Home cooks and small cafés want fresh fries of even thickness without standing over a knife. They need a bench-mounted french fry cutter worked by a hand lever: one stroke of the lever drives a whole raw potato through a set of blades, and sticks come out.

One person uses it, often with wet hands. It must stay open by itself while the potato is laid in. It lives in a kitchen among water, starch, salt and vinegar, and is washed by hand. Whatever meets the potato must come off for washing without tools, and other stick sizes should be able to follow later on the same machine.

It is screwed to a worktop with four 6 mm screws, whose spacing is free. It often stands under a wall cupboard.

| Target or limit | Value |
| --- | --- |
| Yearly volume | 20,000 |
| Works cost, packed | 32 euros at most |
| Stick thickness | 12 mm, within 1 mm |
| Largest potato | 130 mm long, 85 mm across |
| Hand force for a hard potato 70 mm across | 200 N at most |
| Misuse: push on the middle of the handle | 500 N, no lasting bend |
| Space, handle anywhere in its travel | 950 mm long, 220 mm wide, 650 mm high |
| Mass | 4.5 kg at most |
| Duty | 100 potatoes a day for 5 years |
| Food contact | Regulation (EC) 1935/2004 |

# The design

**What a hard potato asks of the hand**

A potato 70 mm across has a section of 3,850 mm². Blades 12 mm apart both ways meet it with 2 × 3,850 / 12 = 640 mm of edge. I assume 1.2 N per mm for a hard potato, to be tested, which gives 770 N. With 200 N at the hand, the drive must multiply by about 4 before friction. An 85 mm potato needs 1,135 N by the same rule.

The misuse load is worse. If 500 N on the handle meets something that won't cut, the whole multiplied force lands on blades, frame and pivot. That case sizes the structure.

**Lying down, to fit under the cupboard**

| Choice | Option | Outcome |
| --- | --- | --- |
| Direction | Vertical press | 100 mm for a bowl, 20 for blades, 130 for the potato and about 100 for pusher and linkage put the pivot near 350 mm. A 520 mm lever starting 56° above level adds 430: 780 mm, too high |
| | Horizontal | The handle sweeps to 620 mm. Chosen |
| Drive | Rack and gear sector | 170 mm of travel in 112° needs an 87 mm pitch radius: a steady 6 to 1, but long toothed parts that cost more and hold starch |
| | Lever and two links | 5.1 to 1 at worst, from plain strip and pins. Chosen for the cost aim |
| Frame | Cast iron | 2.7 times as dense as aluminium; the castings alone would pass 4.5 kg |
| | Aluminium die castings | Chosen |

**A grid standing on its corner**

A round potato rolls on a flat bed. A 90° V trough centres any size, so the square grid stands on its corner and its lower sides run on from the trough. The window is 97 mm square. Its side corners point at two guide rods 160 mm apart, whose threaded ends pass through the frame's corners and carry the grid. One rod would let the pusher turn; two hold it square to the blades.

The price is an offset. A 70 mm potato lies 19 mm below the rods, so cutting tips the carriage. Each sleeve therefore has 45 mm of acetal bush.

**Lever, links and stroke**

The pivot lies low behind the rear stand. The links join the lever 102 mm up, and the hand's push is taken 522 mm from the pivot, at the grip's middle. The worst ratio, with the lever near upright, is 522 / 102 = 5.1; it is about 8.9 fully open and 6.5 closed. At 472 mm the worst would be 4.6, and a hard potato would ask an estimated 200 N with clean rods, more with starch on them.

The carriage travels 170 mm between the stands. Open, 153 mm lies between tooth tips and blade edges. The lever has then swung 112° and leans 75° past upright, so its weight holds it open without a catch.

Misuse puts 500 × 5.1, or 2,550 N, on a root that jams in mid stroke, 500 × 7.4, or 3,700 N, on a 130 mm one that jams at the start, and 500 × 6.5 = 3,250 N on the front stop. Leaning on the open lever puts 500 × 8.86 = 4,430 N on the rear stop. Two links of 4 × 18 mm strip, 191 mm between holes, share this: up to 1,870 N each in compression when a root jams, 2,340 N in tension at the rear stop. One buckles at about 5,000 N.

**Clearing the last slice**

The pusher has 8 × 8 teeth that enter the cells. At the forward stop their tips stand 1 mm past the blades' backs, while the floors between them stay 3.5 mm short of the sharp edges. The grooves widen from 4.5 to 6 mm toward the tips. About 2 mm lies between tooth and blade, and about 1 mm remains when all play is taken up.

**Fourteen thin blades**

Seven strips cross seven others, 0.8 mm thick and 16 mm deep. Notches set the pitch and brace the strips. Blunt tabs sit in slots 1 mm wide, too thin to cast, so they are sawn. A cover clamps the tabs; the cut pushes them onto the slot floors, away from the cover. Two wing nuts release the whole frame.

**Where the force returns**

The grid pulls the rods forward, and spring pins anchor them in the rear stand, whose lugs hold the pivot. The rods also bend under the hand's tipping moment, an estimated 61 Nm each at 500 N. At 15 mm that is 61,000 / 328 = 186 MPa; at 12 mm it would be 360 MPa. Soft 303 may yield at 190 MPa, so the bar is cold drawn. They enter the rear stand 24 mm deep at full diameter. Ribs inside that stand tie the lugs' roots to the V and the waist.

**Materials and processes at 20,000 a year**

The cost aim favours dies over machining: shapes come from the die, and cutting is kept to seats, holes, threads and slots.

| Piece | Material | Process and what it asks |
| --- | --- | --- |
| Stands, carriage, lever | Aluminium A380, food-grade powder coat | Pressure die cast, then bored, reamed or tapped: draft, even walls, hollow backs |
| Pusher, cover frame, blade holder | The same | Die cast, drilled or tapped: tapered teeth; a comb the saw can cross |
| Blades | Spring steel strip 301 | Stamped, edge ground: notches wider than the strip is thick |
| Guide rods | Stainless 303, cold drawn | Turned and ground: one plain diameter behind the stud |
| Trough | Stainless 304 | Stamped, bent, polished: holes clear of the bend |
| Links | Stainless 304 | Stamped: round ends |
| Link mount | Stainless 420 | Stamped, bent, hardened |
| Link pins, pivot bolt | Stainless 304 | Cold headed: modest heads |
| Handle tube | Aluminium 6061-T6 | Turned from tube |
| Grip | TPE | Injection moulded: even wall |

Bought: acetal bushes, spring pins, screws, washers, pivot nut, wing nuts and one knurled thumb screw.

**Assembly**

1. Push the rods into the rear stand and pin them.
2. Press the bushes into the carriage and slide it on.
3. Screw the trough to the front stand, slide both on, then screw the trough to the rear stand.
4. Fit tube and grip to the lever; pin the links to lever and mount.
5. Bolt the lever between the lugs and screw the mount to the carriage.
6. Fit the pusher with its thumb screw.
7. Build the blade frame, put it on the studs and tighten the wing nuts.

**Check against the brief**

| Target | Verdict |
| --- | --- |
| Volume | Met by choice of process: dies, stamping and heading suit 20,000 a year |
| Cost | Not costed. Die castings, strip links and standard fasteners serve it, but the packed cost must be worked out before release, stronger castings and liner included |
| Sticks 12 ± 1 mm | Not shown at the lower limit: cells are 11.2 mm clear, 12.1 mm in the outer rows, but the blades' play can narrow one to 11.2 − 2 × 0.1 = 11.0 mm, before the saw's tolerance. If sticks measure under 11 mm, slots and notches must be narrower |
| Potato 130 × 85 mm | Met for size: 153 mm opening, 97 mm window. A hard one 85 mm across takes 1,135 / 5.1 = 223 N at the hand before friction |
| 200 N at the hand | Not shown. By estimate, with clean rods: 770 / 5.1 = 151 N without friction, 200 × 472 / 522 = 181 N with it. To be tested with starch on the rods, which may add 19 N at most, less whatever a potato asks above the assumed 1.2 N per mm. Past 200 N, the blades need a slimmer bevel |
| 500 N misuse | **Missed, by estimate.** With the lever forward, the rear stand's estimated stress is about 175 MPa, over its yield of 160 MPa, so it may bend. Leaning on the open lever (4,430 N), or a 130 mm root that jams at the start (3,700 N), loads it more; such a root may bend the blade holder too. Both must be strengthened, the stand for 4,430 N and the holder for 3,700 N, slack wing nuts included, then tested; this adds mass and cost |
| Space | Met: about 940 mm long, 194 mm over the wing nuts, 620 mm high |
| Mass | Estimated 3.7 kg, to be weighed; stronger castings and liner may add 0.8 kg at most |
| Duty | To be tested, chiefly bushes and link pins |
| Stays open | Met: 75° past upright |
| Wet hands | The grip has raised hexagons; its hold is to be tested wet |
| Water, starch, salt, vinegar | Not shown: coat, 301 and 304 suit them, but the 303 rods and the 420 link mount resist salt less well, and stainless parts sit in seats and threads cut into the aluminium. All these must be soaked in salt and vinegar. If they pit, seats and threads must be sealed, and rods or mount made of a more resistant stainless steel |
| Washing without tools | **Missed for the trough**, which four screws hold, as it ties the stands together; it is wiped in place. Blade frame and pusher come off with two wing nuts and one thumb screw. A loose steel liner must cover the trough, be stopped short of the blades and slide out forward once the blade frame is off. The trough's screws must sit flush beneath it: of the 2.5 mm beside the pusher, their 1.5 mm heads would leave 1 mm for liner and play |
| Other stick sizes | Met: blade frame and pusher change as a pair |
| Four 6 mm screws | Met: 8 mm holes, 154 × 282 mm apart |
| Food contact | To be tested on coat, acetal and TPE |

Weak spots, of which the first two stay open until the castings are changed:

- The long lever eases the hand, but under misuse it asks more of the castings than they bear until they are strengthened.
- The strength depends on tight wing nuts and on feet screwed down. With slack nuts, misuse can bend the holder at its slots until it is strengthened.
- Sticks leave only 58 mm above the bench, so the cutter needs a shallow tray or a place at the worktop's edge.

To the buyer: the model that follows still has the weaker castings and a bare trough. Both hold up its release until they are changed and tested.

design.py (build123d, millimetres) builds the pieces and their assembly, and ends with product, the parts list, where each made piece names the folder of its shop programs. Its other words: bodies: what moves as one, the first standing still; joins: how the copies of a body hold; joints: a tree, each at 0 in the pose drawn; holds_by: the pair that keeps a setting, or hand, or load; stops: copies that meet at the end of a range; loops: pins that close a linkage; order: each copy with the way it comes from, and how far; show: about six seconds of the product at work; stands: false if it is held, hung or bolted down; mounted: what a wall, door or bench holds; yearly: how many are made in a year; spec: the ratings, loads, sizes and flows of such a product. Part 1 of 2:

FILE: design.py
"""Lever french fry cutter: x across, y from the pivot end to the blades, z up."""
from functools import cache
from math import acos, atan2, cos, degrees, dist, radians, sin, sqrt, tan

from build123d import *


# Guide rods
ROD_X, ROD_Z, ROD_SEAT_D, ROD_PLAY = 80, 127, 15, 0.05
ROD_REAR_IN, ROD_END_GAP, ROD_FRONT_IN, ROD_CHAMFER = 24, 0.5, 15, 0.4  # the full rod carries the frame's bending into both seats
ROD_PIN_D, ROD_PIN_L, ROD_PIN_WALL = 4, 22, 0.8  # ISO 8752 spring pin, driven across the rear seat from the outer side
ROD_PIN_AT, ROD_PIN_PAST, ROD_PIN_DRILL = 10, 9.5, 10  # from the rod's end; how far pin and hole pass the rod's axis
STUD_D, STUD_PITCH, STUD_L, STUD_THREAD, THREAD_CHAMFER = 8, 1.25, 40.5, 16, 0.8  # ISO M8 for the wing nuts

# Stands
FRAME_Y, STAND_T, WALL, DRAFT, EDGE_R, BLEND = 264, 20, 3, 3, 2, 1.5
STAND_RIM, STAND_FACE = 4.5, 2.5  # the rim carries the bending, the face only closes the shell
BOSS_R, BOSS_BLEND, SIDE_LEAN, WAIST_Z, ANKLE_X = 13.5, 12, 8, 62, 94.5
FOOT_IN, FOOT_OUT, FOOT_T, FOOT_L, FOOT_TAPER = 59, 96, 8, 16, 3
FOOT_HOLE_D, FOOT_HOLE_X, FOOT_HOLE_OUT = 8, 77, 9
SOLE_T, FOOT_DRAFT, POCKET_DRAFT = 6.5, 1, 2.5
REAR_ARCH = [(61, 2, 0), (51, 22.5, 6), (33, 24, 3), (33, 44.5, 1.5), (0, 22, 20)]  # x, z, radius
FRONT_ARCH = [(60, 2, 0), (51, 51, 6), (42.5, 55.5, 6), (0, 26, 20)]
ROD_SEAT_STOCK, ROD_BOSS_R = 0.25, 11
NOSE_R, NOSE_L = 10.5, 7  # the rear rod seats stand proud of the rim and stop the return stroke
EJECTOR_D, EJECTOR_H, EJECTOR_AT = 9, 0.3, [(71.5, 64.5), (74, 15)]
PIVOT_Y, PIVOT_Z, PIVOT_D, PIVOT_PLAY = -38, 40.5, 12, 0.1
BOLT_FLATS, BOLT_HEAD_H, HEX_CHAMFER, BOLT_END_D, BOLT_PITCH, BOLT_END_L = 19, 7.5, 1.1, 10, 1.5, 15.5  # ISO M10 for the nut
BOLT_NECK_D, BOLT_NECK_L = 8, 2.3  # the nut meets washer and shoulder together, so it can't bend the lugs in
LUG_IN, LUG_OUT, LUG_ROOT_OUT, LUG_R, LUG_FLARE_L, LUG_DRAFT = 35, 47.5, 53, 12, 16, 2
LUG_ROOT_IN, LUG_CORE_L, ANKLE_W = 31.5, 47, 7.3
LUG_RIB_T, LUG_RIB_L = 4, 32  # inside the shell, two ribs tie each lug's root to the V and to the waist

# Trough
TROUGH_T, TROUGH_SIDE, TROUGH_BEND_R, TROUGH_Y, TROUGH_GAP = 0.8, 62, 5, 2, 1
TROUGH_REAR_R, TROUGH_FRONT_R = 12, 3
TROUGH_SCREW_UP, TROUGH_SCREW_IN, TROUGH_HOLE_D = 43, 13, 5
TROUGH_PAD_W, TROUGH_PAD_L, SEAT_R, SEAT_STOCK = 7, 14, 5, 0.15  # pads for the screws, and the milled seat

# Blade frame
PITCH, BLADES, WINDOW, WINDOW_R = 12, 7, 97, 2
FRAME, FRAME_R, COVER_T, HOLDER_T, SEAM, FRAME_DRAFT = 133, 9, 13, 9, 0.3, 2
COVER_FACE, COVER_WALL, COVER_PLAY, COVER_SINK_D = 2.5, 2, 0.3, 7
CHANNEL_IN, CHANNEL_OUT, CHANNEL_FLOOR, CHANNEL_DRAFT = 3, 4.5, 5.5, 2.5  # the holder is a channel, open to the outlet; the slots end in its floor
STUD_HOLE_D, STUD_RIB_T, SLOT_W = 8.5, 14, 1
BLADE_T, BLADE_W, BLADE_L, BLADE_PLAY, BEVEL, EDGE_IN = 0.8, 16, 126, 0.5, 14, 0.5
TAB_W, BLADE_R = 3.5, 0.5  # the blunt tabs fill the holder's slots to the top, where the cover clamps them
NOTCH_W, NOTCH_AT, NOTCH_OVER = 1, 8.7, 0.25  # the notches meet behind the middle, as the bevel thins the front half

# Pusher and carriage
PUSHER, PUSHER_R, PUSHER_T, PUSHER_WALL, PUSHER_DRAFT = 92, 3, 17, 3, 1.5
TOOTH_L, TOOTH_GAP, TOOTH_DRAFT = 20.5, 4.5, 2.1
PLATE, PLATE_R, PLATE_T, ARM_H, ARM_T, RAMP_X = 88, 4, 10, 27, 17, (36, 47.5)
SLEEVE_D, SLEEVE_END_D, SLEEVE_L, SLEEVE_BORE, SLEEVE_CHAMFER = 29.5, 25.5, 47, 16, 0.7
REGISTER_PLAY, REGISTER_X, RIB_T, RIB_Z, CARRIAGE_WALL = 0.8, 44, 3.5, 11.5, 3.5
ARM_CELL_W, ARM_CELL_PITCH, SCREW_BOSS_D, SLEEVE_CORE_L = 6, 11.2, 10, 40
PUSHER_GAP = 0.3  # the pusher seats on the register alone; its rim and boss stand clear
MOUNT_SCREW_Z, PLATE_TIP = 18, 50
THUMB_Z, THUMB_POST_D, THUMB_POST_L = 37, 11, 14  # a post holds the thumb screw's head clear of mount and links
BUSH_OD, BUSH_L, LONG_BUSH_L, BUSH_SUNK = 17, 20, 25, 0.3  # ISO 3547; the cut drags them against a shoulder in the sleeve
BUSH_PLAY, BUSH_TIGHT = 0.15, 0.05  # pressing closes the bore by as much as the bush is tight: 0.15 stays between it and the rod
MOUNT_W, MOUNT_L, MOUNT_T, MOUNT_BEND_R, MOUNT_FLANGE, MOUNT_CORNER_R = 27, 52, 2.5, 4, 13, 3
EAR_R, EAR_OUT, EAR_BLEND = 8.5, 20, 6

# Lever and links
LEVER_ANGLE, CRANK, REACH = 53, 102, 434
KNEES, KNEE_R, DROP = (160, 330), 350, 30  # the arm bends forward, then up again
HUB_D, HUB_END_D, HUB_L, HUB_CROWN_R = 29, 25, 69, 450
LEVER_W, LEVER_H, LEVER_EDGE_R, LEVER_DRAFT = 20.5, 26, 1.5, 2
BELLY, LEVER_FLANGE, LEVER_WEB, LEVER_RIBS = 4.5, 4.5, 3.5, (55, 160, 215, 270, 330, 385)  # ribbed I section
BELLY_FROM = 55  # the arm deepens only beyond where it passes the rear V and the trough's edge
LINK_BOSS_D, LINK_BOSS_W = 29, 26.5
LINK_EYE_D, LINK_RING_D, LINK_RING_LOW, LINK_RING_FLOOR = 13, 21.8, 1, 3.3
COLLAR_D, COLLAR_L, COLLAR_R = 36, 30, 2.5
RELIEF_W, RELIEF_L = 16, 40  # the hub is open underneath, which leaves two short bearings
HANDLE_D, HANDLE_WALL, SOCKET_D, SOCKET_L, SOCKET_TIGHT, SOCKET_FLOOR = 22, 2, 21.5, 22, 0.08, 4  # a knurled tube pressed into the collar
GRIP_L, GRIP_D, GRIP_RING_D, GRIP_RING_L, GRIP_CAP_L, GRIP_SQUEEZE = 114, 28, 30.5, 6, 3.5, 1
HEX_R, HEX_H, HEX_ROWS, HEX_ROUND, HEX_PITCH, HEX_FIRST, HEX_TURN = 5.8, 1, 8, 7, 12.9, 12.7, 12
LINK_T, LINK_W, LINK_X = 4, 18, 14
PIN_HOLE_D, PIN_PLAY, PIN_TAIL_D, PIN_TAIL_H = 8, 0.1, 9.4, 3
PIN_HEAD_D, PIN_HEAD_H = 11.5, 2.6
PIN_HOLLOW_D, PIN_HOLLOW_IN, PIN_MOUTH_D = 5.5, 1, 8  # a hollow tail flares without swelling the shank or pinching the links

# Bought fasteners, with their clearance holes, tap drills and depths
CLEAR = {3: 3.4, 5: 5.5}
TAP_DRILL = {3: 2.5, 4: 3.3, 5: 4.2}
PIVOT_NUT_FLATS, PIVOT_NUT_H, PIVOT_WASHER_T, THUMB_L, COVER_HEAD_D = 17, 8, 2.5, 25, 6.72
WING_SPAN, WING_H, WING_BODY_H, WING_TURNS, STUD_WASHER_T = 34, 17, 9, (20, 2), 1.6
COVER_TAP, TROUGH_TAP, MOUNT_TAP, THUMB_TAP = (7, 8), (8.2, 9.5), (11, 13), (14, 16)  # thread, drill

# Worked out
STAND_Y = FRAME_Y - STAND_T  # the carriage stops here
VEE_Z = ROD_Z - (WINDOW / 2 + TROUGH_T) * sqrt(2)  # corner of the trough's seat
TROUGH_L = FRAME_Y - TROUGH_GAP - TROUGH_Y
TROUGH_HOLES = (TROUGH_SCREW_IN - TROUGH_Y, FRAME_Y - TROUGH_SCREW_IN - TROUGH_Y)
ROD_START = STAND_T + NOSE_L - ROD_REAR_IN
ROD_D, ROD_L = ROD_SEAT_D - ROD_PLAY, STAND_Y + ROD_FRONT_IN - ROD_START
REAR_SEAT_L = ROD_REAR_IN + ROD_END_GAP
BOLT_D, BOLT_GRIP = PIVOT_D - PIVOT_PLAY, 2 * LUG_OUT + PIVOT_WASHER_T
GRID = [(i - (BLADES - 1) / 2) * PITCH for i in range(BLADES)]
CORNER = ROD_X / sqrt(2)
STUD_CORNERS, SCREW_CORNERS = [(CORNER, -CORNER), (-CORNER, CORNER)], [(CORNER, CORNER), (-CORNER, -CORNER)]
COMB, COMB_H = FRAME - 2 * (COVER_WALL + COVER_PLAY), COVER_T - COVER_FACE
REGISTER, HOLLOW_H = PUSHER - 2 * PUSHER_WALL - REGISTER_PLAY, PUSHER_T - PUSHER_GAP - PUSHER_WALL
REGISTER_H, CELL_FLOOR = HOLLOW_H + PUSHER_GAP, PLATE_T - CARRIAGE_WALL
BUSH_SEAT_L = BUSH_SUNK + LONG_BUSH_L + BUSH_L
HANDLE_L, GRIP_BORE, SOCKET_DRILL = GRIP_L - GRIP_CAP_L, HANDLE_D - GRIP_SQUEEZE, SOCKET_D - 0.5
LEVER_PIN = (PIVOT_Y + CRANK * cos(radians(LEVER_ANGLE)), PIVOT_Z + CRANK * sin(radians(LEVER_ANGLE)))
MOUNT_PIN = (STAND_Y - PLATE_T - EAR_OUT, ROD_Z)
LINK_L = dist(LEVER_PIN, MOUNT_PIN)
PIN_D, PIN_GRIP = PIN_HOLE_D - PIN_PLAY, 2 * (LINK_X + LINK_T)
STROKE = STAND_Y - SLEEVE_L - STAND_T - NOSE_L


def lever_angle(travel):
    """The lever's angle when the carriage stands so far behind its forward stop."""
    y, z = MOUNT_PIN[0] - travel - PIVOT_Y, ROD_Z - PIVOT_Z
    return degrees(atan2(z, y) + acos((CRANK**2 + y**2 + z**2 - LINK_L**2) / (2 * CRANK * sqrt(y**2 + z**2))))


SWING = lever_angle(STROKE) - LEVER_ANGLE
UP, DOWN = (Align.CENTER, Align.CENTER, Align.MIN), (Align.CENTER, Align.CENTER, Align.MAX)


def slope(angle):
    return tan(radians(angle))


def outline(corners):
    """A polygon from corners (x, y, radius)."""
    clockwise = sum(a[0] * b[1] - a[1] * b[0] for a, b in zip(corners, corners[1:] + corners[:1])) < 0
    with BuildSketch() as shape:
        Polygon(*[c[:2] for c in corners[::-1 if clockwise else 1]], align=None)
        for x, y, radius in corners:
            if radius:
                fillet(shape.vertices().sort_by_distance((x, y, 0))[0], radius)
    return shape.sketch


def eased(sketch, radius):
    """The pockets of the sketch with their corners rounded."""
    return Sketch([Face(f.outer_wire().offset_2d(-radius).offset_2d(radius)) for f in sketch.faces()])


def drafted(sketch, height, draft, radius=0, at=0):
    """The sketch extruded from z = at, up or down, with draft and a radius at its far end."""
    solids = [Solid.extrude_taper(face, (0, 0, abs(height)), draft) for face in sketch.faces()]
    if radius:
        solids = [s.fillet(radius, s.edges().group_by(Axis.Z)[-1]) for s in solids]
    return [Pos(0, 0, at) * (s if height > 0 else s.mirror(Plane.XY)) for s in solids]


def ring(bore, outside, length):
    with BuildPart() as part:
        Cylinder(outside / 2, length, align=UP)
        Hole(bore / 2)
    return part.part


def core_pin(d, depth, draft=1.5):
    """A tapered cored hole, from z = 0 down."""
    return Solid.make_cone(d / 2, d / 2 - depth * slope(draft), depth, Plane.XY.reverse())


def drilled(d, depth):
    """A blind hole with the drill's point, from z = 0 down."""
    with BuildPart() as hole:
        with BuildSketch(Plane.XZ):
            Polygon((0, 0), (0, -depth - d / 2 / slope(59)), (d / 2, -depth), (d / 2, 0), align=None)
        revolve()
    return hole.part


def tapped(d, depths):
    return drilled(TAP_DRILL[d], depths[1]) + Solid.make_cylinder(d / 2, depths[0], Plane.XY.reverse())


# The stands lie on their open side: y is the height, z runs from the parting to the outer face.
def seat_plane(side):
    """At a trough screw, z out of the V."""
    up = TROUGH_SCREW_UP + TROUGH_T
    return Plane((side * up / sqrt(2), VEE_Z + up / sqrt(2), STAND_T - TROUGH_SCREW_IN), (0, 0, 1), (-side, 1, 0))


SEAT_END = (TROUGH_SIDE + TROUGH_T + 1) / sqrt(2)
SEAT_PATH = [(x, VEE_Z + SEAT_R * sqrt(2) + abs(x)) for x in (SEAT_R / sqrt(2) - SEAT_END, 0, SEAT_END - SEAT_R / sqrt(2))]
FOOT_HOLE_Z = STAND_T + FOOT_HOLE_OUT
PIVOT_OUT = STAND_T - PIVOT_Y
LUG_SEAT_R = LUG_R + 0.5  # flat seats for the bolt's head and washer


def foot_hole(side):
    return Location((side * FOOT_HOLE_X, 0, FOOT_HOLE_Z), (90, 0, 0)) * core_pin(FOOT_HOLE_D + 0.4, FOOT_T + 1)


def pivot_plane(side):
    """On a lug's outer face, z outward."""
    return Plane((side * LUG_OUT, PIVOT_Z, PIVOT_OUT), (0, 1, 0), (side, 0, 0))


def rod_pin_plane(side):
    """On the outer side of a rear rod boss, z outward."""
    return Plane((side * (ROD_X + BOSS_R), ROD_Z, STAND_T - ROD_START - ROD_PIN_AT), (0, 1, 0), (side, 0, 0))


def pivot_core(side):
    return pivot_plane(side) * core_pin(PIVOT_D - 0.5, LUG_OUT - LUG_IN + 1)


def stand_shell(arch, solid=None):
    """Body, feet and pocket, as both stands have them; the pocket leaves out what is solid."""
    vee = VEE_Z + (SEAT_STOCK + STAND_T * slope(DRAFT)) * sqrt(2)
    shoulder = (ROD_X + BOSS_R * cos(radians(SIDE_LEAN)), ROD_Z - BOSS_R * sin(radians(SIDE_LEAN)), 0)
    waist = (shoulder[0] - (shoulder[1] - WAIST_Z) * slope(SIDE_LEAN), WAIST_Z, 20)
    half = [(0, vee, SEAT_R), (ROD_Z + 5 - vee, ROD_Z + 5, 0), shoulder, waist, (ANKLE_X, arch[0][1], 0), *arch]
    with BuildSketch() as body:
        add(outline(half + [(-x, z, r) for x, z, r in half[-2:0:-1]]))
        with GridLocations(2 * ROD_X, 0, 2, 1), Locations((0, ROD_Z)):
            Circle(BOSS_R)
        fillet([v for v in body.vertices() if abs(v.X) < ROD_X and v.Y > ROD_Z - BOSS_R], BOSS_BLEND)
    with BuildSketch() as pocket:
        add(body.sketch)
        offset(amount=-STAND_RIM)
        Rectangle(2 * FOOT_OUT, 2 * SOLE_T, mode=Mode.SUBTRACT)
        for side in (-1, 1):
            with Locations((side * ROD_X, ROD_Z)):
                Circle(ROD_BOSS_R, mode=Mode.SUBTRACT)
            with Locations(Location(tuple(seat_plane(side).origin)[:2], -side * 45)):
                SlotOverall(2 * TROUGH_PAD_L, TROUGH_PAD_W, mode=Mode.SUBTRACT)
        if solid:
            add(solid, mode=Mode.SUBTRACT)
    with BuildPart() as foot:
        length = STAND_T + FOOT_L
        with BuildSketch(Plane.YZ):
            add(outline([(0, 0, 0), (FOOT_T + length * slope(FOOT_DRAFT), 0, 0), (FOOT_T, length + 1, 0), (0, length + 1, 0)]))
        extrude(amount=FOOT_OUT + 1)
        with BuildSketch(Plane.XZ):
            add(outline([(FOOT_IN, 0, 0), (FOOT_OUT, 0, 0), (FOOT_OUT - FOOT_TAPER, length, EDGE_R), (FOOT_IN + FOOT_TAPER, length, EDGE_R)]))
        extrude(amount=-2 * FOOT_T, mode=Mode.INTERSECT)
        fillet([e for e in foot.faces().sort_by(Axis.Y)[-1].edges() if e.center().Z > 1], 1)
        add(foot_hole(1), mode=Mode.SUBTRACT)
    with BuildPart() as shell:
        add(drafted(body.sketch, STAND_T, DRAFT, EDGE_R))
        add([foot.part, foot.part.mirror(Plane.YZ)])
        fillet([shell.edges().sort_by_distance((side * FOOT_HOLE_X, FOOT_T, STAND_T))[0] for side in (-1, 1)], BLEND)
        add(drafted(eased(pocket.sketch, 2.5), STAND_T - STAND_FACE, POCKET_DRAFT, 1), mode=Mode.SUBTRACT)
    return shell.part


def stand_machined(casting):
    """The seat for the trough, and its threads."""
    with BuildPart() as stand:
        add(casting)
        with BuildSketch():
            for a, b in zip(SEAT_PATH, SEAT_PATH[1:]):
                SlotArc(Edge.make_line(a, b), 2 * SEAT_R)
        extrude(amount=STAND_T, mode=Mode.SUBTRACT)
        for side in (-1, 1):
            add(seat_plane(side) * tapped(4, TROUGH_TAP), mode=Mode.SUBTRACT)
    return stand.part


@cache
def cast_rear_stand():
    root, tip = STAND_T - EDGE_R - 0.5, PIVOT_OUT + LUG_R
    root_r, tip_r = LUG_R + (PIVOT_OUT - root) * slope(LUG_DRAFT), LUG_R * (1 - slope(LUG_DRAFT))
    with BuildPart() as lug:
        with BuildSketch(Plane.YZ):
            add(outline([(PIVOT_Z - root_r, root, 0), (PIVOT_Z + root_r, root, 0), (PIVOT_Z + tip_r, tip, LUG_R - 0.1), (PIVOT_Z - tip_r, tip, LUG_R - 0.1)]))
        extrude(amount=LUG_ROOT_OUT + 1)
        with BuildSketch(Plane.XZ):
            add(outline([(LUG_IN - 0.8, root, 0), (LUG_ROOT_OUT, root, 0), (LUG_OUT + 1, STAND_T + LUG_FLARE_L, 20), (LUG_OUT, tip + 1, 0), (LUG_IN + 0.8, tip + 1, 0)]))
        extrude(amount=-ROD_Z, mode=Mode.INTERSECT)
        fillet([e for e in lug.edges() if e.center().Z > STAND_T and abs(e.tangent_at(0.5).X) < 0.9], 1.5)
        with Locations(pivot_plane(1)):
            Cylinder(LUG_SEAT_R, 5, align=UP, mode=Mode.SUBTRACT)
    with BuildSketch() as roots:  # the lugs' walls run on through the shell, and the rim swells at the ankles
        for s in (-1, 1):
            add(outline([(s * (ANKLE_X - ANKLE_W), 0, 0), (s * FOOT_OUT, 0, 0), (s * FOOT_OUT, WAIST_Z, 0), (s * (ANKLE_X - ANKLE_W), WAIST_Z, 0)]))
            for x, lean in ((LUG_ROOT_IN + LUG_RIB_T / 2, 45), (LUG_ROOT_OUT - WALL, -90)):
                with Locations(Location((s * x, PIVOT_Z + root_r - LUG_RIB_T / 2), s * lean)):
                    Rectangle(LUG_RIB_T, LUG_RIB_L, align=(Align.CENTER, Align.MIN))
        with GridLocations(LUG_ROOT_OUT + LUG_ROOT_IN, 0, 2, 1), Locations((0, PIVOT_Z - 5)):
            RectangleRounded(LUG_ROOT_OUT - LUG_ROOT_IN, 2 * root_r + 10, 3)
    with BuildPart() as lug_core:
        for z, x0, x1, h in ((0, LUG_IN + 1, LUG_ROOT_OUT - WALL, root_r - 2.5), (LUG_CORE_L, LUG_IN + WALL, LUG_OUT - WALL, LUG_R - WALL)):
            with BuildSketch(Plane.XY.offset(z)), Locations(((x0 + x1) / 2, PIVOT_Z)):
                RectangleRounded(x1 - x0, 2 * h, 2.5)
        loft(ruled=True)
    with BuildPart() as stand:
        add(stand_shell(REAR_ARCH, roots.sketch))
        add([lug.part, lug.part.mirror(Plane.YZ)])
        fillet([e for e in stand.edges(Select.NEW) if abs(e.center().Z - STAND_T) < 0.01 and e.center().Y > PIVOT_Z + LUG_R], BLEND)
        add([lug_core.part, lug_core.part.mirror(Plane.YZ), pivot_core(-1), pivot_core(1)], mode=Mode.SUBTRACT)
        with Locations(*[Location((x, ROD_Z, 0), (180, 0, 0)) for x in (-ROD_X, ROD_X)]):
            Cone(NOSE_R + NOSE_L * slope(DRAFT), NOSE_R, NOSE_L, align=UP)
            add(Pos(0, 0, NOSE_L) * core_pin(ROD_SEAT_D - 0.6, REAR_SEAT_L - 0.4), mode=Mode.SUBTRACT)
    return stand.part


def make_rear_stand():
    with BuildPart() as stand:
        add(stand_machined(cast_rear_stand()))
        with Locations(*[(x, ROD_Z, -NOSE_L) for x in (-ROD_X, ROD_X)]):
            Cylinder(ROD_SEAT_D / 2, REAR_SEAT_L, align=UP, mode=Mode.SUBTRACT)
        for side in (-1, 1):
            add(rod_pin_plane(side) * drilled(ROD_PIN_D, BOSS_R + ROD_PIN_DRILL), mode=Mode.SUBTRACT)
        with Locations(pivot_plane(1)):
            Hole(PIVOT_D / 2)
    return stand.part


@cache
def cast_front_stand():
    with BuildPart() as stand:
        add(stand_shell(FRONT_ARCH))
        with Locations(*[(side * x, z, STAND_T - STAND_FACE) for x, z in EJECTOR_AT for side in (-1, 1)]):
            Cylinder(EJECTOR_D / 2, EJECTOR_H, align=DOWN)
        with Locations(*[Location((x, ROD_Z, 0), (180, 0, 0)) for x in (-ROD_X, ROD_X)]):
            add([core_pin(ROD_SEAT_D - 0.6, ROD_FRONT_IN - 0.4), core_pin(STUD_HOLE_D, STAND_T)], mode=Mode.SUBTRACT)
    return stand.part

def make_front_stand():
    with BuildPart() as stand:
        add(stand_machined(cast_front_stand()))
        with Locations(*[(x, ROD_Z) for x in (-ROD_X, ROD_X)]):
            Cylinder(ROD_SEAT_D / 2, ROD_FRONT_IN, align=UP, mode=Mode.SUBTRACT)
            Hole(STUD_HOLE_D / 2)
    return stand.part

def make_rod():
    """Along z from its rear end; the clearance in the stands comes off the rod."""
    with BuildPart() as rod:
        Cylinder(ROD_D / 2, ROD_L, align=UP)
        chamfer(rod.edges().filter_by(GeomType.CIRCLE), ROD_CHAMFER)
        Cylinder(STUD_D / 2, ROD_L + STUD_L, align=UP)
        chamfer(rod.edges().sort_by(Axis.Z)[-1], THREAD_CHAMFER)
        with Locations(Location((0, 0, ROD_PIN_AT), (0, 90, 0))):
            Hole(ROD_PIN_D / 2)
    return rod.part


def make_trough():
    """One side lies along x and the other along z; the inside corner is the y axis."""
    with BuildPart() as trough:
        with BuildSketch(Plane.XZ):
            t, side = TROUGH_T, TROUGH_SIDE
            add(outline([(side, -t, 0), (side, 0, 0), (0, 0, TROUGH_BEND_R), (0, side, 0), (-t, side, 0), (-t, -t, TROUGH_BEND_R + t)]))
        extrude(amount=-TROUGH_L)
        for end, radius in ((0, TROUGH_REAR_R), (-1, TROUGH_FRONT_R)):
            fillet([e for e in trough.edges().group_by(Axis.Y)[end] if abs(e.length - t) < 1e-6], radius)
        for y in TROUGH_HOLES:
            with Locations((TROUGH_SCREW_UP, y, 0), Location((0, y, TROUGH_SCREW_UP), (0, 90, 0))):
                Hole(TROUGH_HOLE_D / 2)
    return trough.part


# The carriage lies on its front face: y is up from the rods, z runs to the rear.
@cache
def cast_carriage():
    with BuildPart() as plate:
        with BuildSketch():
            Rectangle(PLATE, PLATE, rotation=45)
            Rectangle(2 * ROD_X, 2 * PLATE_TIP, mode=Mode.INTERSECT)
            Rectangle(2 * ROD_X, ARM_H)
            fillet([v for v in vertices() if abs(v.X) < ROD_X], PLATE_R)
        extrude(amount=ARM_T, taper=DRAFT)
        with BuildSketch(Plane.XZ):
            low, high = RAMP_X
            half = [(low, PLATE_T, 4), (high, ARM_T - 0.2, 4), (ROD_X + 1, ARM_T - 0.2, 0), (ROD_X + 1, ARM_T + 1, 0)]
            add(outline(half + [(-x, z, r) for x, z, r in half[::-1]]))
        extrude(amount=PLATE, both=True, mode=Mode.SUBTRACT)
        fillet([e for e in plate.edges() if e.bounding_box().min.Z > PLATE_T - 0.1 and (abs(e.tangent_at(0.5).Y) < 0.999)], 1.5)
    with BuildSketch() as register:  # stands in the pusher's hollow back and locates it
        Rectangle(REGISTER, REGISTER, rotation=45)
        Rectangle(2 * REGISTER_X, 2 * PLATE_TIP - 2, mode=Mode.INTERSECT)
    with BuildSketch() as cells:
        add(register.sketch)
        offset(amount=-WALL)
        with GridLocations(0, RIB_Z, 1, 3):
            Rectangle(2 * PLATE, RIB_T, mode=Mode.SUBTRACT)
        with GridLocations(0, 2 * MOUNT_SCREW_Z - 2, 1, 2):
            SlotOverall(SCREW_BOSS_D + 1, SCREW_BOSS_D - 1, rotation=90, mode=Mode.SUBTRACT)
    with BuildSketch() as arm_cells:
        start, end = REGISTER_X + 1, ROD_X - SLEEVE_D / 2 + 3
        with GridLocations(start + end, ARM_CELL_PITCH, 2, 2):
            RectangleRounded(end - start, ARM_CELL_W, 1.9)
    with BuildPart() as carriage:
        add(plate.part)
        add(drafted(eased(register.sketch, PLATE_R), -REGISTER_H, PUSHER_DRAFT, 1.1))
        with GridLocations(2 * ROD_X, 0, 2, 1):
            Cone(SLEEVE_D / 2, SLEEVE_END_D / 2, SLEEVE_L, align=UP)
        fillet([e for e in carriage.edges(Select.NEW) if e.center().Z > 1], BLEND)
        fillet(carriage.edges().group_by(Axis.Z)[-1], 1.5)
        with Locations((0, THUMB_Z, PLATE_T)):
            Cone(THUMB_POST_D / 2 + THUMB_POST_L * slope(DRAFT), THUMB_POST_D / 2, THUMB_POST_L, align=UP)
        fillet(carriage.edges().filter_by(GeomType.CIRCLE).sort_by_distance((0, THUMB_Z, PLATE_T))[0], BLEND)
        add(drafted(eased(cells.sketch, 2), REGISTER_H + CELL_FLOOR, FRAME_DRAFT, 1, -REGISTER_H), mode=Mode.SUBTRACT)
        add(drafted(arm_cells.sketch, ARM_T - CARRIAGE_WALL + 1, DRAFT, 1), mode=Mode.SUBTRACT)
        with GridLocations(2 * ROD_X, 0, 2, 1):
            add(Rot(180, 0, 0) * core_pin(BUSH_OD - 0.4, SLEEVE_CORE_L, 1), mode=Mode.SUBTRACT)
            with Locations((0, 0, SLEEVE_L)):
                add([core_pin(SLEEVE_BORE - 0.2, SLEEVE_L - SLEEVE_CORE_L, DRAFT), core_pin(SLEEVE_BORE + 2 * SLEEVE_CHAMFER, 2 * SLEEVE_CHAMFER, 45)], mode=Mode.SUBTRACT)
        add(Pos(0, THUMB_Z, PLATE_T + THUMB_POST_L) * core_pin(CLEAR[5] - 0.2, THUMB_POST_L + CARRIAGE_WALL), mode=Mode.SUBTRACT)
        with Locations(*[(0, z, PLATE_T) for z in (-MOUNT_SCREW_Z, MOUNT_SCREW_Z)]):
            add(core_pin(TAP_DRILL[5] - 0.4, PLATE_T - 1), mode=Mode.SUBTRACT)
        with Locations(*[Location((0, z, -REGISTER_H), (180, 0, 0)) for z in (1 - MOUNT_SCREW_Z, MOUNT_SCREW_Z - 1)]):
            add(core_pin(5, 6.5), mode=Mode.SUBTRACT)
    return carriage.part


def make_carriage():
    with BuildPart() as carriage:
        add(cast_carriage())
        with GridLocations(2 * ROD_X, 0, 2, 1):
            Hole(SLEEVE_BORE / 2)
            Cylinder(BUSH_OD / 2, BUSH_SEAT_L, align=UP, mode=Mode.SUBTRACT)
            Cone(BUSH_OD / 2 + SLEEVE_CHAMFER, BUSH_OD / 2, SLEEVE_CHAMFER, align=UP, mode=Mode.SUBTRACT)
        with Locations((0, THUMB_Z)):
            Hole(CLEAR[5] / 2)
        with Locations(*[(0, z, PLATE_T) for z in (-MOUNT_SCREW_Z, MOUNT_SCREW_Z)]):
            add(tapped(5, MOUNT_TAP), mode=Mode.SUBTRACT)
    return carriage.part


THUMB_AT = (THUMB_Z / sqrt(2), THUMB_Z / sqrt(2), -CELL_FLOOR)


@cache
def cast_pusher():
    """Square to its teeth, which point along z."""
    with BuildSketch() as hollow:
        RectangleRounded(PUSHER - 2 * PUSHER_WALL, PUSHER - 2 * PUSHER_WALL, PUSHER_R)
    with BuildPart() as pusher:
        with BuildSketch():
            RectangleRounded(PUSHER, PUSHER, PUSHER_R)
        floor = PUSHER_T - PUSHER_GAP
        root, mouth, tip = TOOTH_GAP / 2, TOOTH_GAP / 2 + TOOTH_L * slope(TOOTH_DRAFT), floor + TOOTH_L
        extrude(amount=tip, taper=PUSHER_DRAFT)
        for plane in (Plane.XZ, Plane.YZ):
            with BuildSketch(plane), Locations(*[(u, 0) for u in GRID]):
                add(outline([(-root, floor, 0.8), (root, floor, 0.8), (mouth, tip, 0), (-mouth, tip, 0)]))
            extrude(amount=PUSHER, both=True, mode=Mode.SUBTRACT)
        add(drafted(hollow.sketch, HOLLOW_H, PUSHER_DRAFT, 1), mode=Mode.SUBTRACT)
        with Locations(THUMB_AT):
            length = HOLLOW_H + CELL_FLOOR
            Cone(SCREW_BOSS_D / 2, SCREW_BOSS_D / 2 + length * slope(PUSHER_DRAFT), length, align=UP)
            add(Rot(180, 0, 0) * core_pin(TAP_DRILL[5] - 0.4, THUMB_TAP[0]), mode=Mode.SUBTRACT)
    return pusher.part


def make_pusher():
    with BuildPart() as pusher:
        add(cast_pusher())
        with Locations(Location(THUMB_AT, (180, 0, 0))):
            add(tapped(5, THUMB_TAP), mode=Mode.SUBTRACT)
    return pusher.part


@cache
def cast_cover():
    """A cap on its rim, z toward the pusher; its face lies flat on the holder's comb."""
    height = COVER_T - SEAM
    with BuildSketch() as hollow:
        RectangleRounded(FRAME - 2 * COVER_WALL, FRAME - 2 * COVER_WALL, FRAME_R - COVER_WALL)
    with BuildPart() as cover:
        with BuildSketch():
            RectangleRounded(FRAME, FRAME, FRAME_R)
        extrude(amount=height, taper=FRAME_DRAFT)
        fillet(cover.edges().group_by(Axis.Z)[-1], 1.2)
        add(drafted(hollow.sketch, height - COVER_FACE, DRAFT, 1), mode=Mode.SUBTRACT)
        with BuildSketch(Plane.XY.offset(height)):
            RectangleRounded(WINDOW + 0.2, WINDOW + 0.2, WINDOW_R)
        extrude(amount=-COVER_FACE, taper=FRAME_DRAFT, mode=Mode.SUBTRACT)
        with Locations(*[(x, y, height) for x, y in STUD_CORNERS]):
            add(core_pin(STUD_HOLE_D - 0.4, COVER_FACE), mode=Mode.SUBTRACT)
    return cover.part


def make_cover_frame():
    with BuildPart() as cover:
        add(cast_cover())
        with Locations(*STUD_CORNERS):
            Hole(STUD_HOLE_D / 2)
        with Locations(*[(x, y, COVER_T - SEAM) for x, y in SCREW_CORNERS]):
            CounterSinkHole(CLEAR[3] / 2, COVER_SINK_D / 2, counter_sink_angle=90)
    return cover.part


@cache
def cast_holder():
    """A ring with z the way the sticks go; the comb that takes the blades stands below z = 0 and fills the cover."""
    with BuildSketch() as channels:
        RectangleRounded(FRAME - 2 * CHANNEL_OUT, FRAME - 2 * CHANNEL_OUT, FRAME_R - CHANNEL_OUT)
        RectangleRounded(WINDOW + 2 * CHANNEL_IN, WINDOW + 2 * CHANNEL_IN, WINDOW_R + CHANNEL_IN, mode=Mode.SUBTRACT)
        Rectangle(2 * FRAME, STUD_RIB_T, rotation=-45, mode=Mode.SUBTRACT)
    with BuildSketch() as rim:
        RectangleRounded(FRAME, FRAME, FRAME_R)
    with BuildSketch() as comb:
        RectangleRounded(COMB, COMB, FRAME_R - COVER_WALL)
    with BuildPart() as holder:
        add(drafted(rim.sketch, HOLDER_T, FRAME_DRAFT, 1.2))
        add(drafted(comb.sketch, -COMB_H, DRAFT, 1.2))
        fillet(holder.faces().filter_by(Plane.XY).sort_by(Axis.Z)[1].inner_wires()[0].edges(), 0.6)
        for height in (HOLDER_T, -COMB_H):
            with BuildSketch():
                RectangleRounded(WINDOW, WINDOW, WINDOW_R)
            extrude(amount=height, taper=-FRAME_DRAFT, mode=Mode.SUBTRACT)
        add(drafted(eased(channels.sketch, 2.5), CHANNEL_FLOOR - COMB_H - HOLDER_T, CHANNEL_DRAFT, 1, HOLDER_T), mode=Mode.SUBTRACT)
        with Locations(*[(x, y, HOLDER_T) for x, y in STUD_CORNERS]):
            add(core_pin(STUD_HOLE_D - 0.5, HOLDER_T + COMB_H), mode=Mode.SUBTRACT)
    return holder.part


def make_blade_holder():
    with BuildPart() as holder:
        add(cast_holder())
        with Locations(*STUD_CORNERS):
            Hole(STUD_HOLE_D / 2)
        with Locations(*[Location((x, y, -COMB_H), (180, 0, 0)) for x, y in SCREW_CORNERS]):
            add(tapped(3, COVER_TAP), mode=Mode.SUBTRACT)
        with Locations(*[Location((u * cos(radians(a)), u * sin(radians(a)), -COMB_H), (0, 0, a)) for u in GRID for a in (0, 90)]):
            Box(SLOT_W, FRAME, TAB_W, align=UP, mode=Mode.SUBTRACT)
    return holder.part


def blade_corners(from_edge):
    """The blank, as corners (x, y, radius): x along the blade, the edge at y = 0."""
    y, floor = (0, NOTCH_AT + NOTCH_OVER) if from_edge else (BLADE_W, NOTCH_AT - NOTCH_OVER)
    w, r = NOTCH_W / 2, NOTCH_W / 2 - 0.01
    notched = [p for u in GRID for p in ((u - w, y, 0), (u - w, floor, r), (u + w, floor, r), (u + w, y, 0))]
    body, tab = WINDOW / 2 - BLADE_PLAY, COVER_FACE - EDGE_IN
    end = [(body, 0, 0), (body, tab, BLADE_R), (BLADE_L / 2, tab, BLADE_R), (BLADE_L / 2, tab + TAB_W, BLADE_R), (body, tab + TAB_W, BLADE_R), (body, BLADE_W, BLADE_R)]
    end = end[::1 if from_edge else -1]
    return [*notched, *end, *[(-x, y, r) for x, y, r in end[::-1]]]


def blade(from_edge):
    with BuildPart() as strip:
        with BuildSketch(Plane.YZ):
            heel = BLADE_T / 2 / slope(BEVEL)
            Polygon((0, BLADE_T / 2), (heel, 0), (BLADE_W, 0), (BLADE_W, BLADE_T), (heel, BLADE_T), align=None)
        extrude(amount=BLADE_L / 2, both=True)
        with BuildSketch():
            add(outline(blade_corners(from_edge)))
        extrude(amount=BLADE_T, both=True, mode=Mode.INTERSECT)
    return strip.part


def make_first_blade():
    return blade(from_edge=True)


def make_cross_blade():
    return blade(from_edge=False)


@cache
def cast_lever():
    """The pivot is the z axis and the arm runs along x; the die parts at z = 0."""
    h = LEVER_H / 2
    side = outline([(0, -h, 0), (BELLY_FROM, -h, KNEE_R / 2), (CRANK, -h - BELLY, KNEE_R), (KNEES[0], -h - BELLY, KNEE_R / 2), (KNEES[1], -DROP - h, KNEE_R), (REACH + 3, -DROP - h, 0),
                    (REACH + 3, h - DROP, 0), (KNEES[1], h - DROP, KNEE_R), (KNEES[0], h, KNEE_R), (0, h, 0)])
    with BuildSketch() as pockets:
        add(side)
        offset(amount=-LEVER_FLANGE - 0.2)
        Circle(HUB_D / 2 + 0.2, mode=Mode.SUBTRACT)
        with Locations((CRANK, 0)):
            Circle(LINK_BOSS_D / 2 + 0.1, mode=Mode.SUBTRACT)
        with Locations(*[(x, 0) for x in LEVER_RIBS]):
            Rectangle(LEVER_WEB, REACH, mode=Mode.SUBTRACT)
    with BuildPart() as half:
        add(drafted(side, LEVER_W / 2, LEVER_DRAFT, LEVER_EDGE_R))
        with BuildSketch(Plane.XZ):
            with BuildLine():
                Polyline((HUB_D / 2, 0), (0, 0), (0, HUB_L / 2), (HUB_END_D / 2, HUB_L / 2))
                RadiusArc((HUB_END_D / 2, HUB_L / 2), (HUB_D / 2, 0), HUB_CROWN_R)
            make_face()
        revolve()
        fillet([e for e in half.edges(Select.NEW) if e.center().Z > 1], BLEND)
        with Locations((CRANK, 0)):
            Cone(LINK_BOSS_D / 2, LINK_BOSS_D / 2 - LINK_BOSS_W / 2 * slope(LEVER_DRAFT), LINK_BOSS_W / 2, align=UP)
        fillet([e for e in half.edges() if e.center().Z > LINK_BOSS_W / 2 - 0.01 and e.geom_type == GeomType.CIRCLE], LEVER_EDGE_R)
        add(drafted(eased(pockets.sketch, 1.8), (LEVER_WEB - LEVER_W) / 2 - BLEND, DRAFT, 1, LEVER_W / 2 + BLEND), mode=Mode.SUBTRACT)
        with BuildSketch() as hollow, Locations((CRANK, -LINK_RING_LOW)):  # a cored ring round the pin's eye
            Circle(LINK_RING_D / 2)
        depth = LINK_BOSS_W / 2 - LINK_RING_FLOOR
        add(drafted(hollow.sketch, -depth, LEVER_DRAFT, 1.5, LINK_BOSS_W / 2), mode=Mode.SUBTRACT)
        with Locations((CRANK, 0, LINK_RING_FLOOR)):
            Cone(LINK_EYE_D / 2 + depth * slope(LEVER_DRAFT), LINK_EYE_D / 2, depth, align=UP)
        fillet(half.edges().sort_by_distance((CRANK, LINK_EYE_D / 2 + 0.5, LINK_RING_FLOOR))[0], 0.8)
        add(Pos(0, 0, HUB_L / 2) * core_pin(PIVOT_D - 0.5, HUB_L / 2, 2), mode=Mode.SUBTRACT)
        add(Pos(CRANK, 0, LINK_BOSS_W / 2) * core_pin(PIN_D - 0.4, LINK_BOSS_W / 2), mode=Mode.SUBTRACT)
    with BuildPart() as collar:
        with BuildSketch():
            mouth = SOCKET_D / 2 - 0.3
            add(outline([(0, 0, 0), (0, COLLAR_D / 2, COLLAR_R), (COLLAR_L, COLLAR_D / 2, COLLAR_R), (COLLAR_L, mouth, 0),
                         (SOCKET_FLOOR, mouth - COLLAR_L * slope(1), 1), (SOCKET_FLOOR, 0, 0)]))
        revolve(axis=Axis.X)
    with BuildPart() as lever:
        add([half.part, half.part.mirror(Plane.XY), Pos(REACH, -DROP) * collar.part])
        add(hub_relief(HUB_D), mode=Mode.SUBTRACT)
    return lever.part


def hub_relief(depth):
    """What a slide takes out of the hub, from depth below the pivot."""
    with BuildPart() as relief:
        with BuildSketch():
            r, lean = RELIEF_W / 2, depth * slope(DRAFT)
            half = [(r + lean, -depth, 0), (r - r * slope(DRAFT), r, r - 0.5)]
            add(outline(half + [(-x, y, e) for x, y, e in half[::-1]]))
        extrude(amount=RELIEF_L, both=True)
        with BuildSketch(Plane.YZ):
            z = RELIEF_L / 2
            Polygon((-depth, -z - lean), (depth, lean - z), (depth, z - lean), (-depth, z + lean), align=None)
        extrude(amount=RELIEF_W, both=True, mode=Mode.INTERSECT)
    return relief.part


def make_lever():
    with BuildPart() as lever:
        add(cast_lever())
        Hole(PIVOT_D / 2)
        with Locations((CRANK, 0)):
            Hole(PIN_HOLE_D / 2)
        with Locations(Plane.YZ.offset(REACH + COLLAR_L)), Locations((-DROP, 0)):
            add(drilled(SOCKET_DRILL, SOCKET_L), mode=Mode.SUBTRACT)
            Cylinder(SOCKET_D / 2, SOCKET_L, align=DOWN, mode=Mode.SUBTRACT)
    return lever.part


def make_handle_tube():
    """Along z from the collar's face; the seat lies below it."""
    with BuildPart() as tube:  # the knurls on seat and tip are drawn plain
        Cylinder(HANDLE_D / 2, HANDLE_L, align=UP)
        Cylinder((SOCKET_D + SOCKET_TIGHT) / 2, SOCKET_L - 1, align=DOWN)
        chamfer([tube.edges().sort_by(Axis.Z)[k] for k in (0, -1)], 0.5)
        Hole(HANDLE_D / 2 - HANDLE_WALL)
    return tube.part


@cache
def make_grip():
    """Along x from its mouth; it is stretched over the handle tube and its knurled end."""
    bore, r, rim = GRIP_BORE / 2, GRIP_D / 2, GRIP_RING_D / 2
    with BuildPart() as pad:
        with BuildSketch(Plane.XY.offset(r - 1.5)):
            RegularPolygon(HEX_R + 0.5, 6)
        extrude(amount=HEX_H + 2, taper=15)
        Cylinder(r + HEX_H, 4 * HEX_R, rotation=(0, 90, 0), mode=Mode.INTERSECT)
    with BuildPart() as grip:
        with BuildSketch():
            add(outline([(0, bore, 0), (0, rim, 0.5), (GRIP_RING_L - 1, rim, 1), (GRIP_RING_L, r, 0), (HANDLE_L - 1, r, 0), (HANDLE_L, rim, 1),
                         (GRIP_L, rim, 2), (GRIP_L, 0, 0), (HANDLE_L, 0, 0), (HANDLE_L, bore, 0)]))
        revolve(axis=Axis.X)
        add([Location((HEX_FIRST + row * HEX_PITCH, 0, 0), (HEX_TURN - 90 + (k + row / 2) * 360 / HEX_ROUND, 0, 0)) * pad.part
             for row in range(HEX_ROWS) for k in range(HEX_ROUND)])
    return grip.part


def make_link():
    with BuildPart() as link:
        with BuildSketch(), Locations((LINK_L / 2, 0)):
            SlotCenterToCenter(LINK_L, LINK_W)
            with GridLocations(LINK_L, 0, 2, 1):
                Circle(PIN_D / 2 + PIN_PLAY, mode=Mode.SUBTRACT)
        extrude(amount=LINK_T)
    return link.part


def make_link_mount():
    """A channel along y on z = 0, with an ear on each flange."""
    with BuildPart() as mount:
        with BuildSketch(Plane.XZ):
            w, t, r, top = MOUNT_W / 2, MOUNT_T, MOUNT_BEND_R, EAR_OUT + EAR_R
            add(outline([(-w, top, 0), (-w, 0, r + t), (w, 0, r + t), (w, top, 0), (w - t, top, 0), (w - t, t, r), (t - w, t, r), (t - w, top, 0)]))
        extrude(amount=MOUNT_L / 2, both=True)
        with BuildSketch(Plane.YZ):
            half = [(MOUNT_L / 2, 0, 0), (MOUNT_L / 2, MOUNT_FLANGE, MOUNT_CORNER_R), (EAR_R, MOUNT_FLANGE, EAR_BLEND), (EAR_R, top, EAR_R - 0.1)]
            add(outline(half + [(-y, z, r) for y, z, r in half[::-1]]))
            with Locations((0, EAR_OUT)):
                Circle(PIN_D / 2 + PIN_PLAY, mode=Mode.SUBTRACT)
        extrude(amount=MOUNT_W, both=True, mode=Mode.INTERSECT)
        with GridLocations(0, 2 * MOUNT_SCREW_Z, 1, 2):
            Hole(CLEAR[5] / 2)
    return mount.part

def link_pin(tail_d, mouth_d, tail_h):
    """The head bears on z = 0 and the shank points down."""
    with BuildPart() as pin:
        Cylinder(PIN_HEAD_D / 2, PIN_HEAD_H, align=UP)
        with BuildSketch(Plane.XZ):
            with BuildLine():
                Polyline((0, PIN_HEAD_H), (0, PIN_HEAD_H + 1), (PIN_HEAD_D / 2, PIN_HEAD_H + 1), (PIN_HEAD_D / 2, 1))
                TangentArc((0, PIN_HEAD_H), (PIN_HEAD_D / 2, 1), tangent=(1, 0))
            make_face()
        revolve(mode=Mode.SUBTRACT)
        Cylinder(PIN_D / 2, PIN_GRIP, align=DOWN)
        with Locations((0, 0, -PIN_GRIP)):
            Cylinder(tail_d / 2, tail_h, align=DOWN)
        with BuildSketch(Plane.XZ), Locations((0, -PIN_GRIP)):
            Polygon((0, PIN_HOLLOW_IN), (0, -tail_h), (mouth_d / 2, -tail_h), (PIN_HOLLOW_D / 2, 0), (PIN_HOLLOW_D / 2, PIN_HOLLOW_IN), align=None)
        revolve(mode=Mode.SUBTRACT)
    return pin.part


def make_link_pin():
    return link_pin(PIN_TAIL_D, PIN_MOUTH_D, PIN_TAIL_H)


def hexagon(flats, height):
    with BuildPart() as part:
        Cylinder(flats / sqrt(3) + 0.01, height, align=UP)
        chamfer(part.edges().filter_by(GeomType.CIRCLE), HEX_CHAMFER)
        with BuildSketch():
            RegularPolygon(flats / 2, 6, major_radius=False)
        extrude(amount=height, mode=Mode.INTERSECT)
    return part.part


def shank(d, length):
    with BuildPart() as part:
        Cylinder(d / 2, length, align=DOWN)
        chamfer(part.edges().sort_by(Axis.Z)[0], min(0.12 * d, 0.6))
    return part.part


def make_pivot_bolt():
    """A shoulder bolt: its plain shank runs through both lugs, the hub and the washer."""
    with BuildPart() as bolt:
        add(hexagon(BOLT_FLATS, BOLT_HEAD_H))
        Cylinder(BOLT_D / 2, BOLT_GRIP, align=DOWN)
        Cylinder(BOLT_NECK_D / 2, BOLT_GRIP + BOLT_NECK_L, align=DOWN)
        add(Pos(0, 0, -BOLT_GRIP - BOLT_NECK_L) * shank(BOLT_END_D, BOLT_END_L - BOLT_NECK_L))
    return bolt.part


# Bought parts
def cross_screw(d, length, head_d, head_h):
    with BuildPart() as screw:
        Cylinder(head_d / 2, head_h, align=UP)
        fillet(screw.edges().sort_by(Axis.Z)[-1], 0.55 * head_h)
        add(shank(d, length))
        for turn in (0, 90):
            with BuildSketch(Plane.XZ.rotated((0, 0, turn))):
                Polygon((-0.5 * d, head_h), (-0.15 * d, head_h - 0.45 * d), (0.15 * d, head_h - 0.45 * d), (0.5 * d, head_h), align=None)
            extrude(amount=0.1 * d, both=True, mode=Mode.SUBTRACT)
    return screw.part


def countersunk_screw(d, length, head_d):
    """ISO 10642, from the top of its head."""
    with BuildPart() as screw:
        add([shank(d, length), core_pin(head_d, (head_d - d) / 2, 45)])
        with BuildSketch():
            RegularPolygon(d / 3, 6, major_radius=False)
        extrude(amount=-0.4 * d, mode=Mode.SUBTRACT)
    return screw.part


def make_pivot_nut():
    return hexagon(PIVOT_NUT_FLATS, PIVOT_NUT_H) - Cylinder(BOLT_END_D / 2, PIVOT_NUT_H, align=UP)


def make_rod_pin():
    """ISO 8752 as fitted, with its slot closed."""
    with BuildPart() as pin:
        add(ring(ROD_PIN_D - 2 * ROD_PIN_WALL, ROD_PIN_D, ROD_PIN_L))
        chamfer(pin.edges().filter_by(GeomType.CIRCLE).group_by(SortBy.RADIUS)[-1], 0.4)
    return pin.part


def make_bush(length):
    with BuildPart() as bush:
        add(ring(ROD_SEAT_D + BUSH_PLAY, BUSH_OD + BUSH_TIGHT, length))
        chamfer(bush.edges().filter_by(GeomType.CIRCLE).group_by(SortBy.RADIUS)[-1], 0.2)
    return bush.part


def make_thumb_screw():
    """DIN 464 M5."""
    with BuildPart() as screw:
        Cylinder(5, 7.5, align=UP)
        with BuildSketch(Plane.XY.offset(7.5)):
            Circle(10)
            with PolarLocations(10, 30):
                Circle(0.5, mode=Mode.SUBTRACT)
        extrude(amount=4)
        add(shank(5, THUMB_L))
    return screw.part


def make_wing_nut():
    """M8, in the sizes of ASME B18.17 type A, heavy series."""
    with BuildPart() as nut:
        Cone(8.2, 6.5, WING_BODY_H, align=UP)
        with BuildSketch(Plane.XZ):
            half = [(6.5, 1.5, 0), (WING_SPAN / 2 - 2, 6, 3), (WING_SPAN / 2 + 0.3, WING_H, 1.5), (8.5, WING_H, 1.5), (5.5, WING_BODY_H, 0)]
            add(outline(half + [(-x, z, r) for x, z, r in half[::-1]]))
        extrude(amount=2, both=True)
        Hole(STUD_D / 2)
    return nut.part


def rearward(y, z=ROD_Z, x=0):
    return Plane((x, y, z), (1, 0, 0), (0, -1, 0)).location


def forward(y, z=ROD_Z, x=0):
    return Plane((x, y, z), (-1, 0, 0), (0, 1, 0)).location


def across(x, y, z):
    return Plane((x, y, z), (0, 1, 0), (1, 0, 0)).location


if __name__ == "__main__":
    SIDES, DIAMOND = (-1, 1), Rot(0, 0, 45)
    stands = rearward(STAND_T, 0), forward(STAND_Y, 0)
    lever_at = across(0, PIVOT_Y, PIVOT_Z) * Rot(0, 0, LEVER_ANGLE)
    handle_at = lever_at * Pos(REACH + COLLAR_L, -DROP)
    link_turn = Rot(0, 0, degrees(atan2(MOUNT_PIN[1] - LEVER_PIN[1], MOUNT_PIN[0] - LEVER_PIN[0])))
    holder_at = forward(FRAME_Y + COVER_T) * DIAMOND
    edges_at = Pos(0, 0, EDGE_IN - COVER_T)
    face_y = FRAME_Y + COVER_T + HOLDER_T
    rod, rod_pin, link, link_pin_set = make_rod(), make_rod_pin(), make_link(), make_link_pin()
    first_blade, cross_blade, wing_nut = make_first_blade(), make_cross_blade(), make_wing_nut()
    trough_screw, mount_screw, cover_screw = cross_screw(4, 8, 9, 1.5), cross_screw(5, 12, 9.5, 3.7), countersunk_screw(3, 8, COVER_HEAD_D)
    bush, long_bush, stud_washer = make_bush(BUSH_L), make_bush(LONG_BUSH_L), ring(8.4, 16, STUD_WASHER_T)
    assembly = Compound(children=[
        stands[0] * make_rear_stand(),  # Rear stand-1
        stands[1] * make_front_stand(),  # Front stand-1
        *[forward(ROD_START, x=s * ROD_X) * rod for s in SIDES],  # Guide rod
        *[stands[0] * rod_pin_plane(s).offset(-BOSS_R - ROD_PIN_PAST).location * rod_pin for s in SIDES],  # Rod pin
        Location((0, TROUGH_Y, VEE_Z + TROUGH_T * sqrt(2)), (0, -45, 0)) * make_trough(),  # Trough-1
        *[at * seat_plane(s).offset(TROUGH_T).location * trough_screw for at in stands for s in SIDES],  # Trough screw
        rearward(STAND_Y) * make_carriage(),  # Carriage-1
        *[forward(STAND_Y - BUSH_SEAT_L, x=s * ROD_X) * bush for s in SIDES],  # Bush
        *[rearward(STAND_Y - BUSH_SUNK, x=s * ROD_X) * long_bush for s in SIDES],  # Long bush
        rearward(STAND_Y - PLATE_T) * make_link_mount(),  # Link mount-1
        *[rearward(STAND_Y - PLATE_T - MOUNT_T, ROD_Z + s * MOUNT_SCREW_Z) * mount_screw for s in SIDES],  # Mount screw
        forward(STAND_Y + PUSHER_GAP) * DIAMOND * make_pusher(),  # Pusher-1
        rearward(STAND_Y - PLATE_T - THUMB_POST_L, ROD_Z + THUMB_Z) * make_thumb_screw(),  # Thumb screw-1
        lever_at * make_lever(),  # Lever-1
        handle_at * Rot(0, 90, 0) * make_handle_tube(),  # Handle tube-1
        handle_at * make_grip(),  # Grip-1
        across(LUG_OUT, PIVOT_Y, PIVOT_Z) * make_pivot_bolt(),  # Pivot bolt-1
        across(-LUG_OUT - PIVOT_WASHER_T, PIVOT_Y, PIVOT_Z) * ring(13, 24, PIVOT_WASHER_T),  # Pivot washer-1
        across(LUG_OUT - BOLT_GRIP - PIVOT_NUT_H, PIVOT_Y, PIVOT_Z) * make_pivot_nut(),  # Pivot nut-1
        *[across(x, *LEVER_PIN) * link_turn * link for x in (-LINK_X - LINK_T, LINK_X)],  # Link
        *[across(PIN_GRIP / 2, *at) * link_pin_set for at in (LEVER_PIN, MOUNT_PIN)],  # Link pin
        rearward(FRAME_Y + COVER_T - SEAM) * DIAMOND * make_cover_frame(),  # Cover frame-1
        holder_at * make_blade_holder(),  # Blade holder-1
        *[holder_at * edges_at * Location((0, u + BLADE_T / 2, 0), (90, 0, 0)) * first_blade for u in GRID],  # First blade
        *[holder_at * edges_at * Rot(0, 0, 90) * Location((0, u + BLADE_T / 2, 0), (90, 0, 0)) * cross_blade for u in GRID],  # Cross blade
        *[rearward(FRAME_Y + (COVER_SINK_D - COVER_HEAD_D) / 2, ROD_Z + s * ROD_X) * cover_screw for s in SIDES],  # Cover screw
        *[forward(face_y, x=s * ROD_X) * stud_washer for s in SIDES],  # Stud washer
        *[forward(face_y + STUD_WASHER_T, x=s * ROD_X) * Rot(0, 0, turn) * wing_nut for s, turn in zip(SIDES, WING_TURNS)],  # Wing nut
    ])


def copies(name, count):
    return [f"{name}-{i + 1}" for i in range(count)]


def made(folder, material, finish, **more):
    return {"folder": folder, "material": material, "finish": finish, **more}


def bought(name, **more):
    return {"bought": name, "material": STAINLESS, "finish": "stainless steel", **more}


def acetal_bush(length):
    return {"bought": f"acetal sleeve bush {ROD_SEAT_D}x{BUSH_OD}x{length}, ISO 3547, bore D11 once pressed in", "material": "acetal (POM)", "finish": "white plastic"}


def thread(d, pitch, start, end, male=True):
    return {"male": male, "d": d, "pitch": pitch, "from": list(start), "to": list(end)}


ALLOY, SILVER, STAINLESS, STRIP = "aluminium A380", "#cfd0d2 paint", "stainless steel 304", "stainless spring steel 301"  # the paint is a food-grade powder coat
ACROSS, REAR, FRONT, ABOVE = [1, 0, 0], [0, -1, 0], [0, 1, 0], [0, 0, 1]
ALONG_LEVER = [0, cos(radians(LEVER_ANGLE)), sin(radians(LEVER_ANGLE))]
BUSHES = copies("Bush", 2) + copies("Long bush", 2)
STALL = 2550  # newtons on the grid when 500 on the grip meet a root that won't cut
product = {
    "name": "Lever french fry cutter",
    "yearly": 20000,
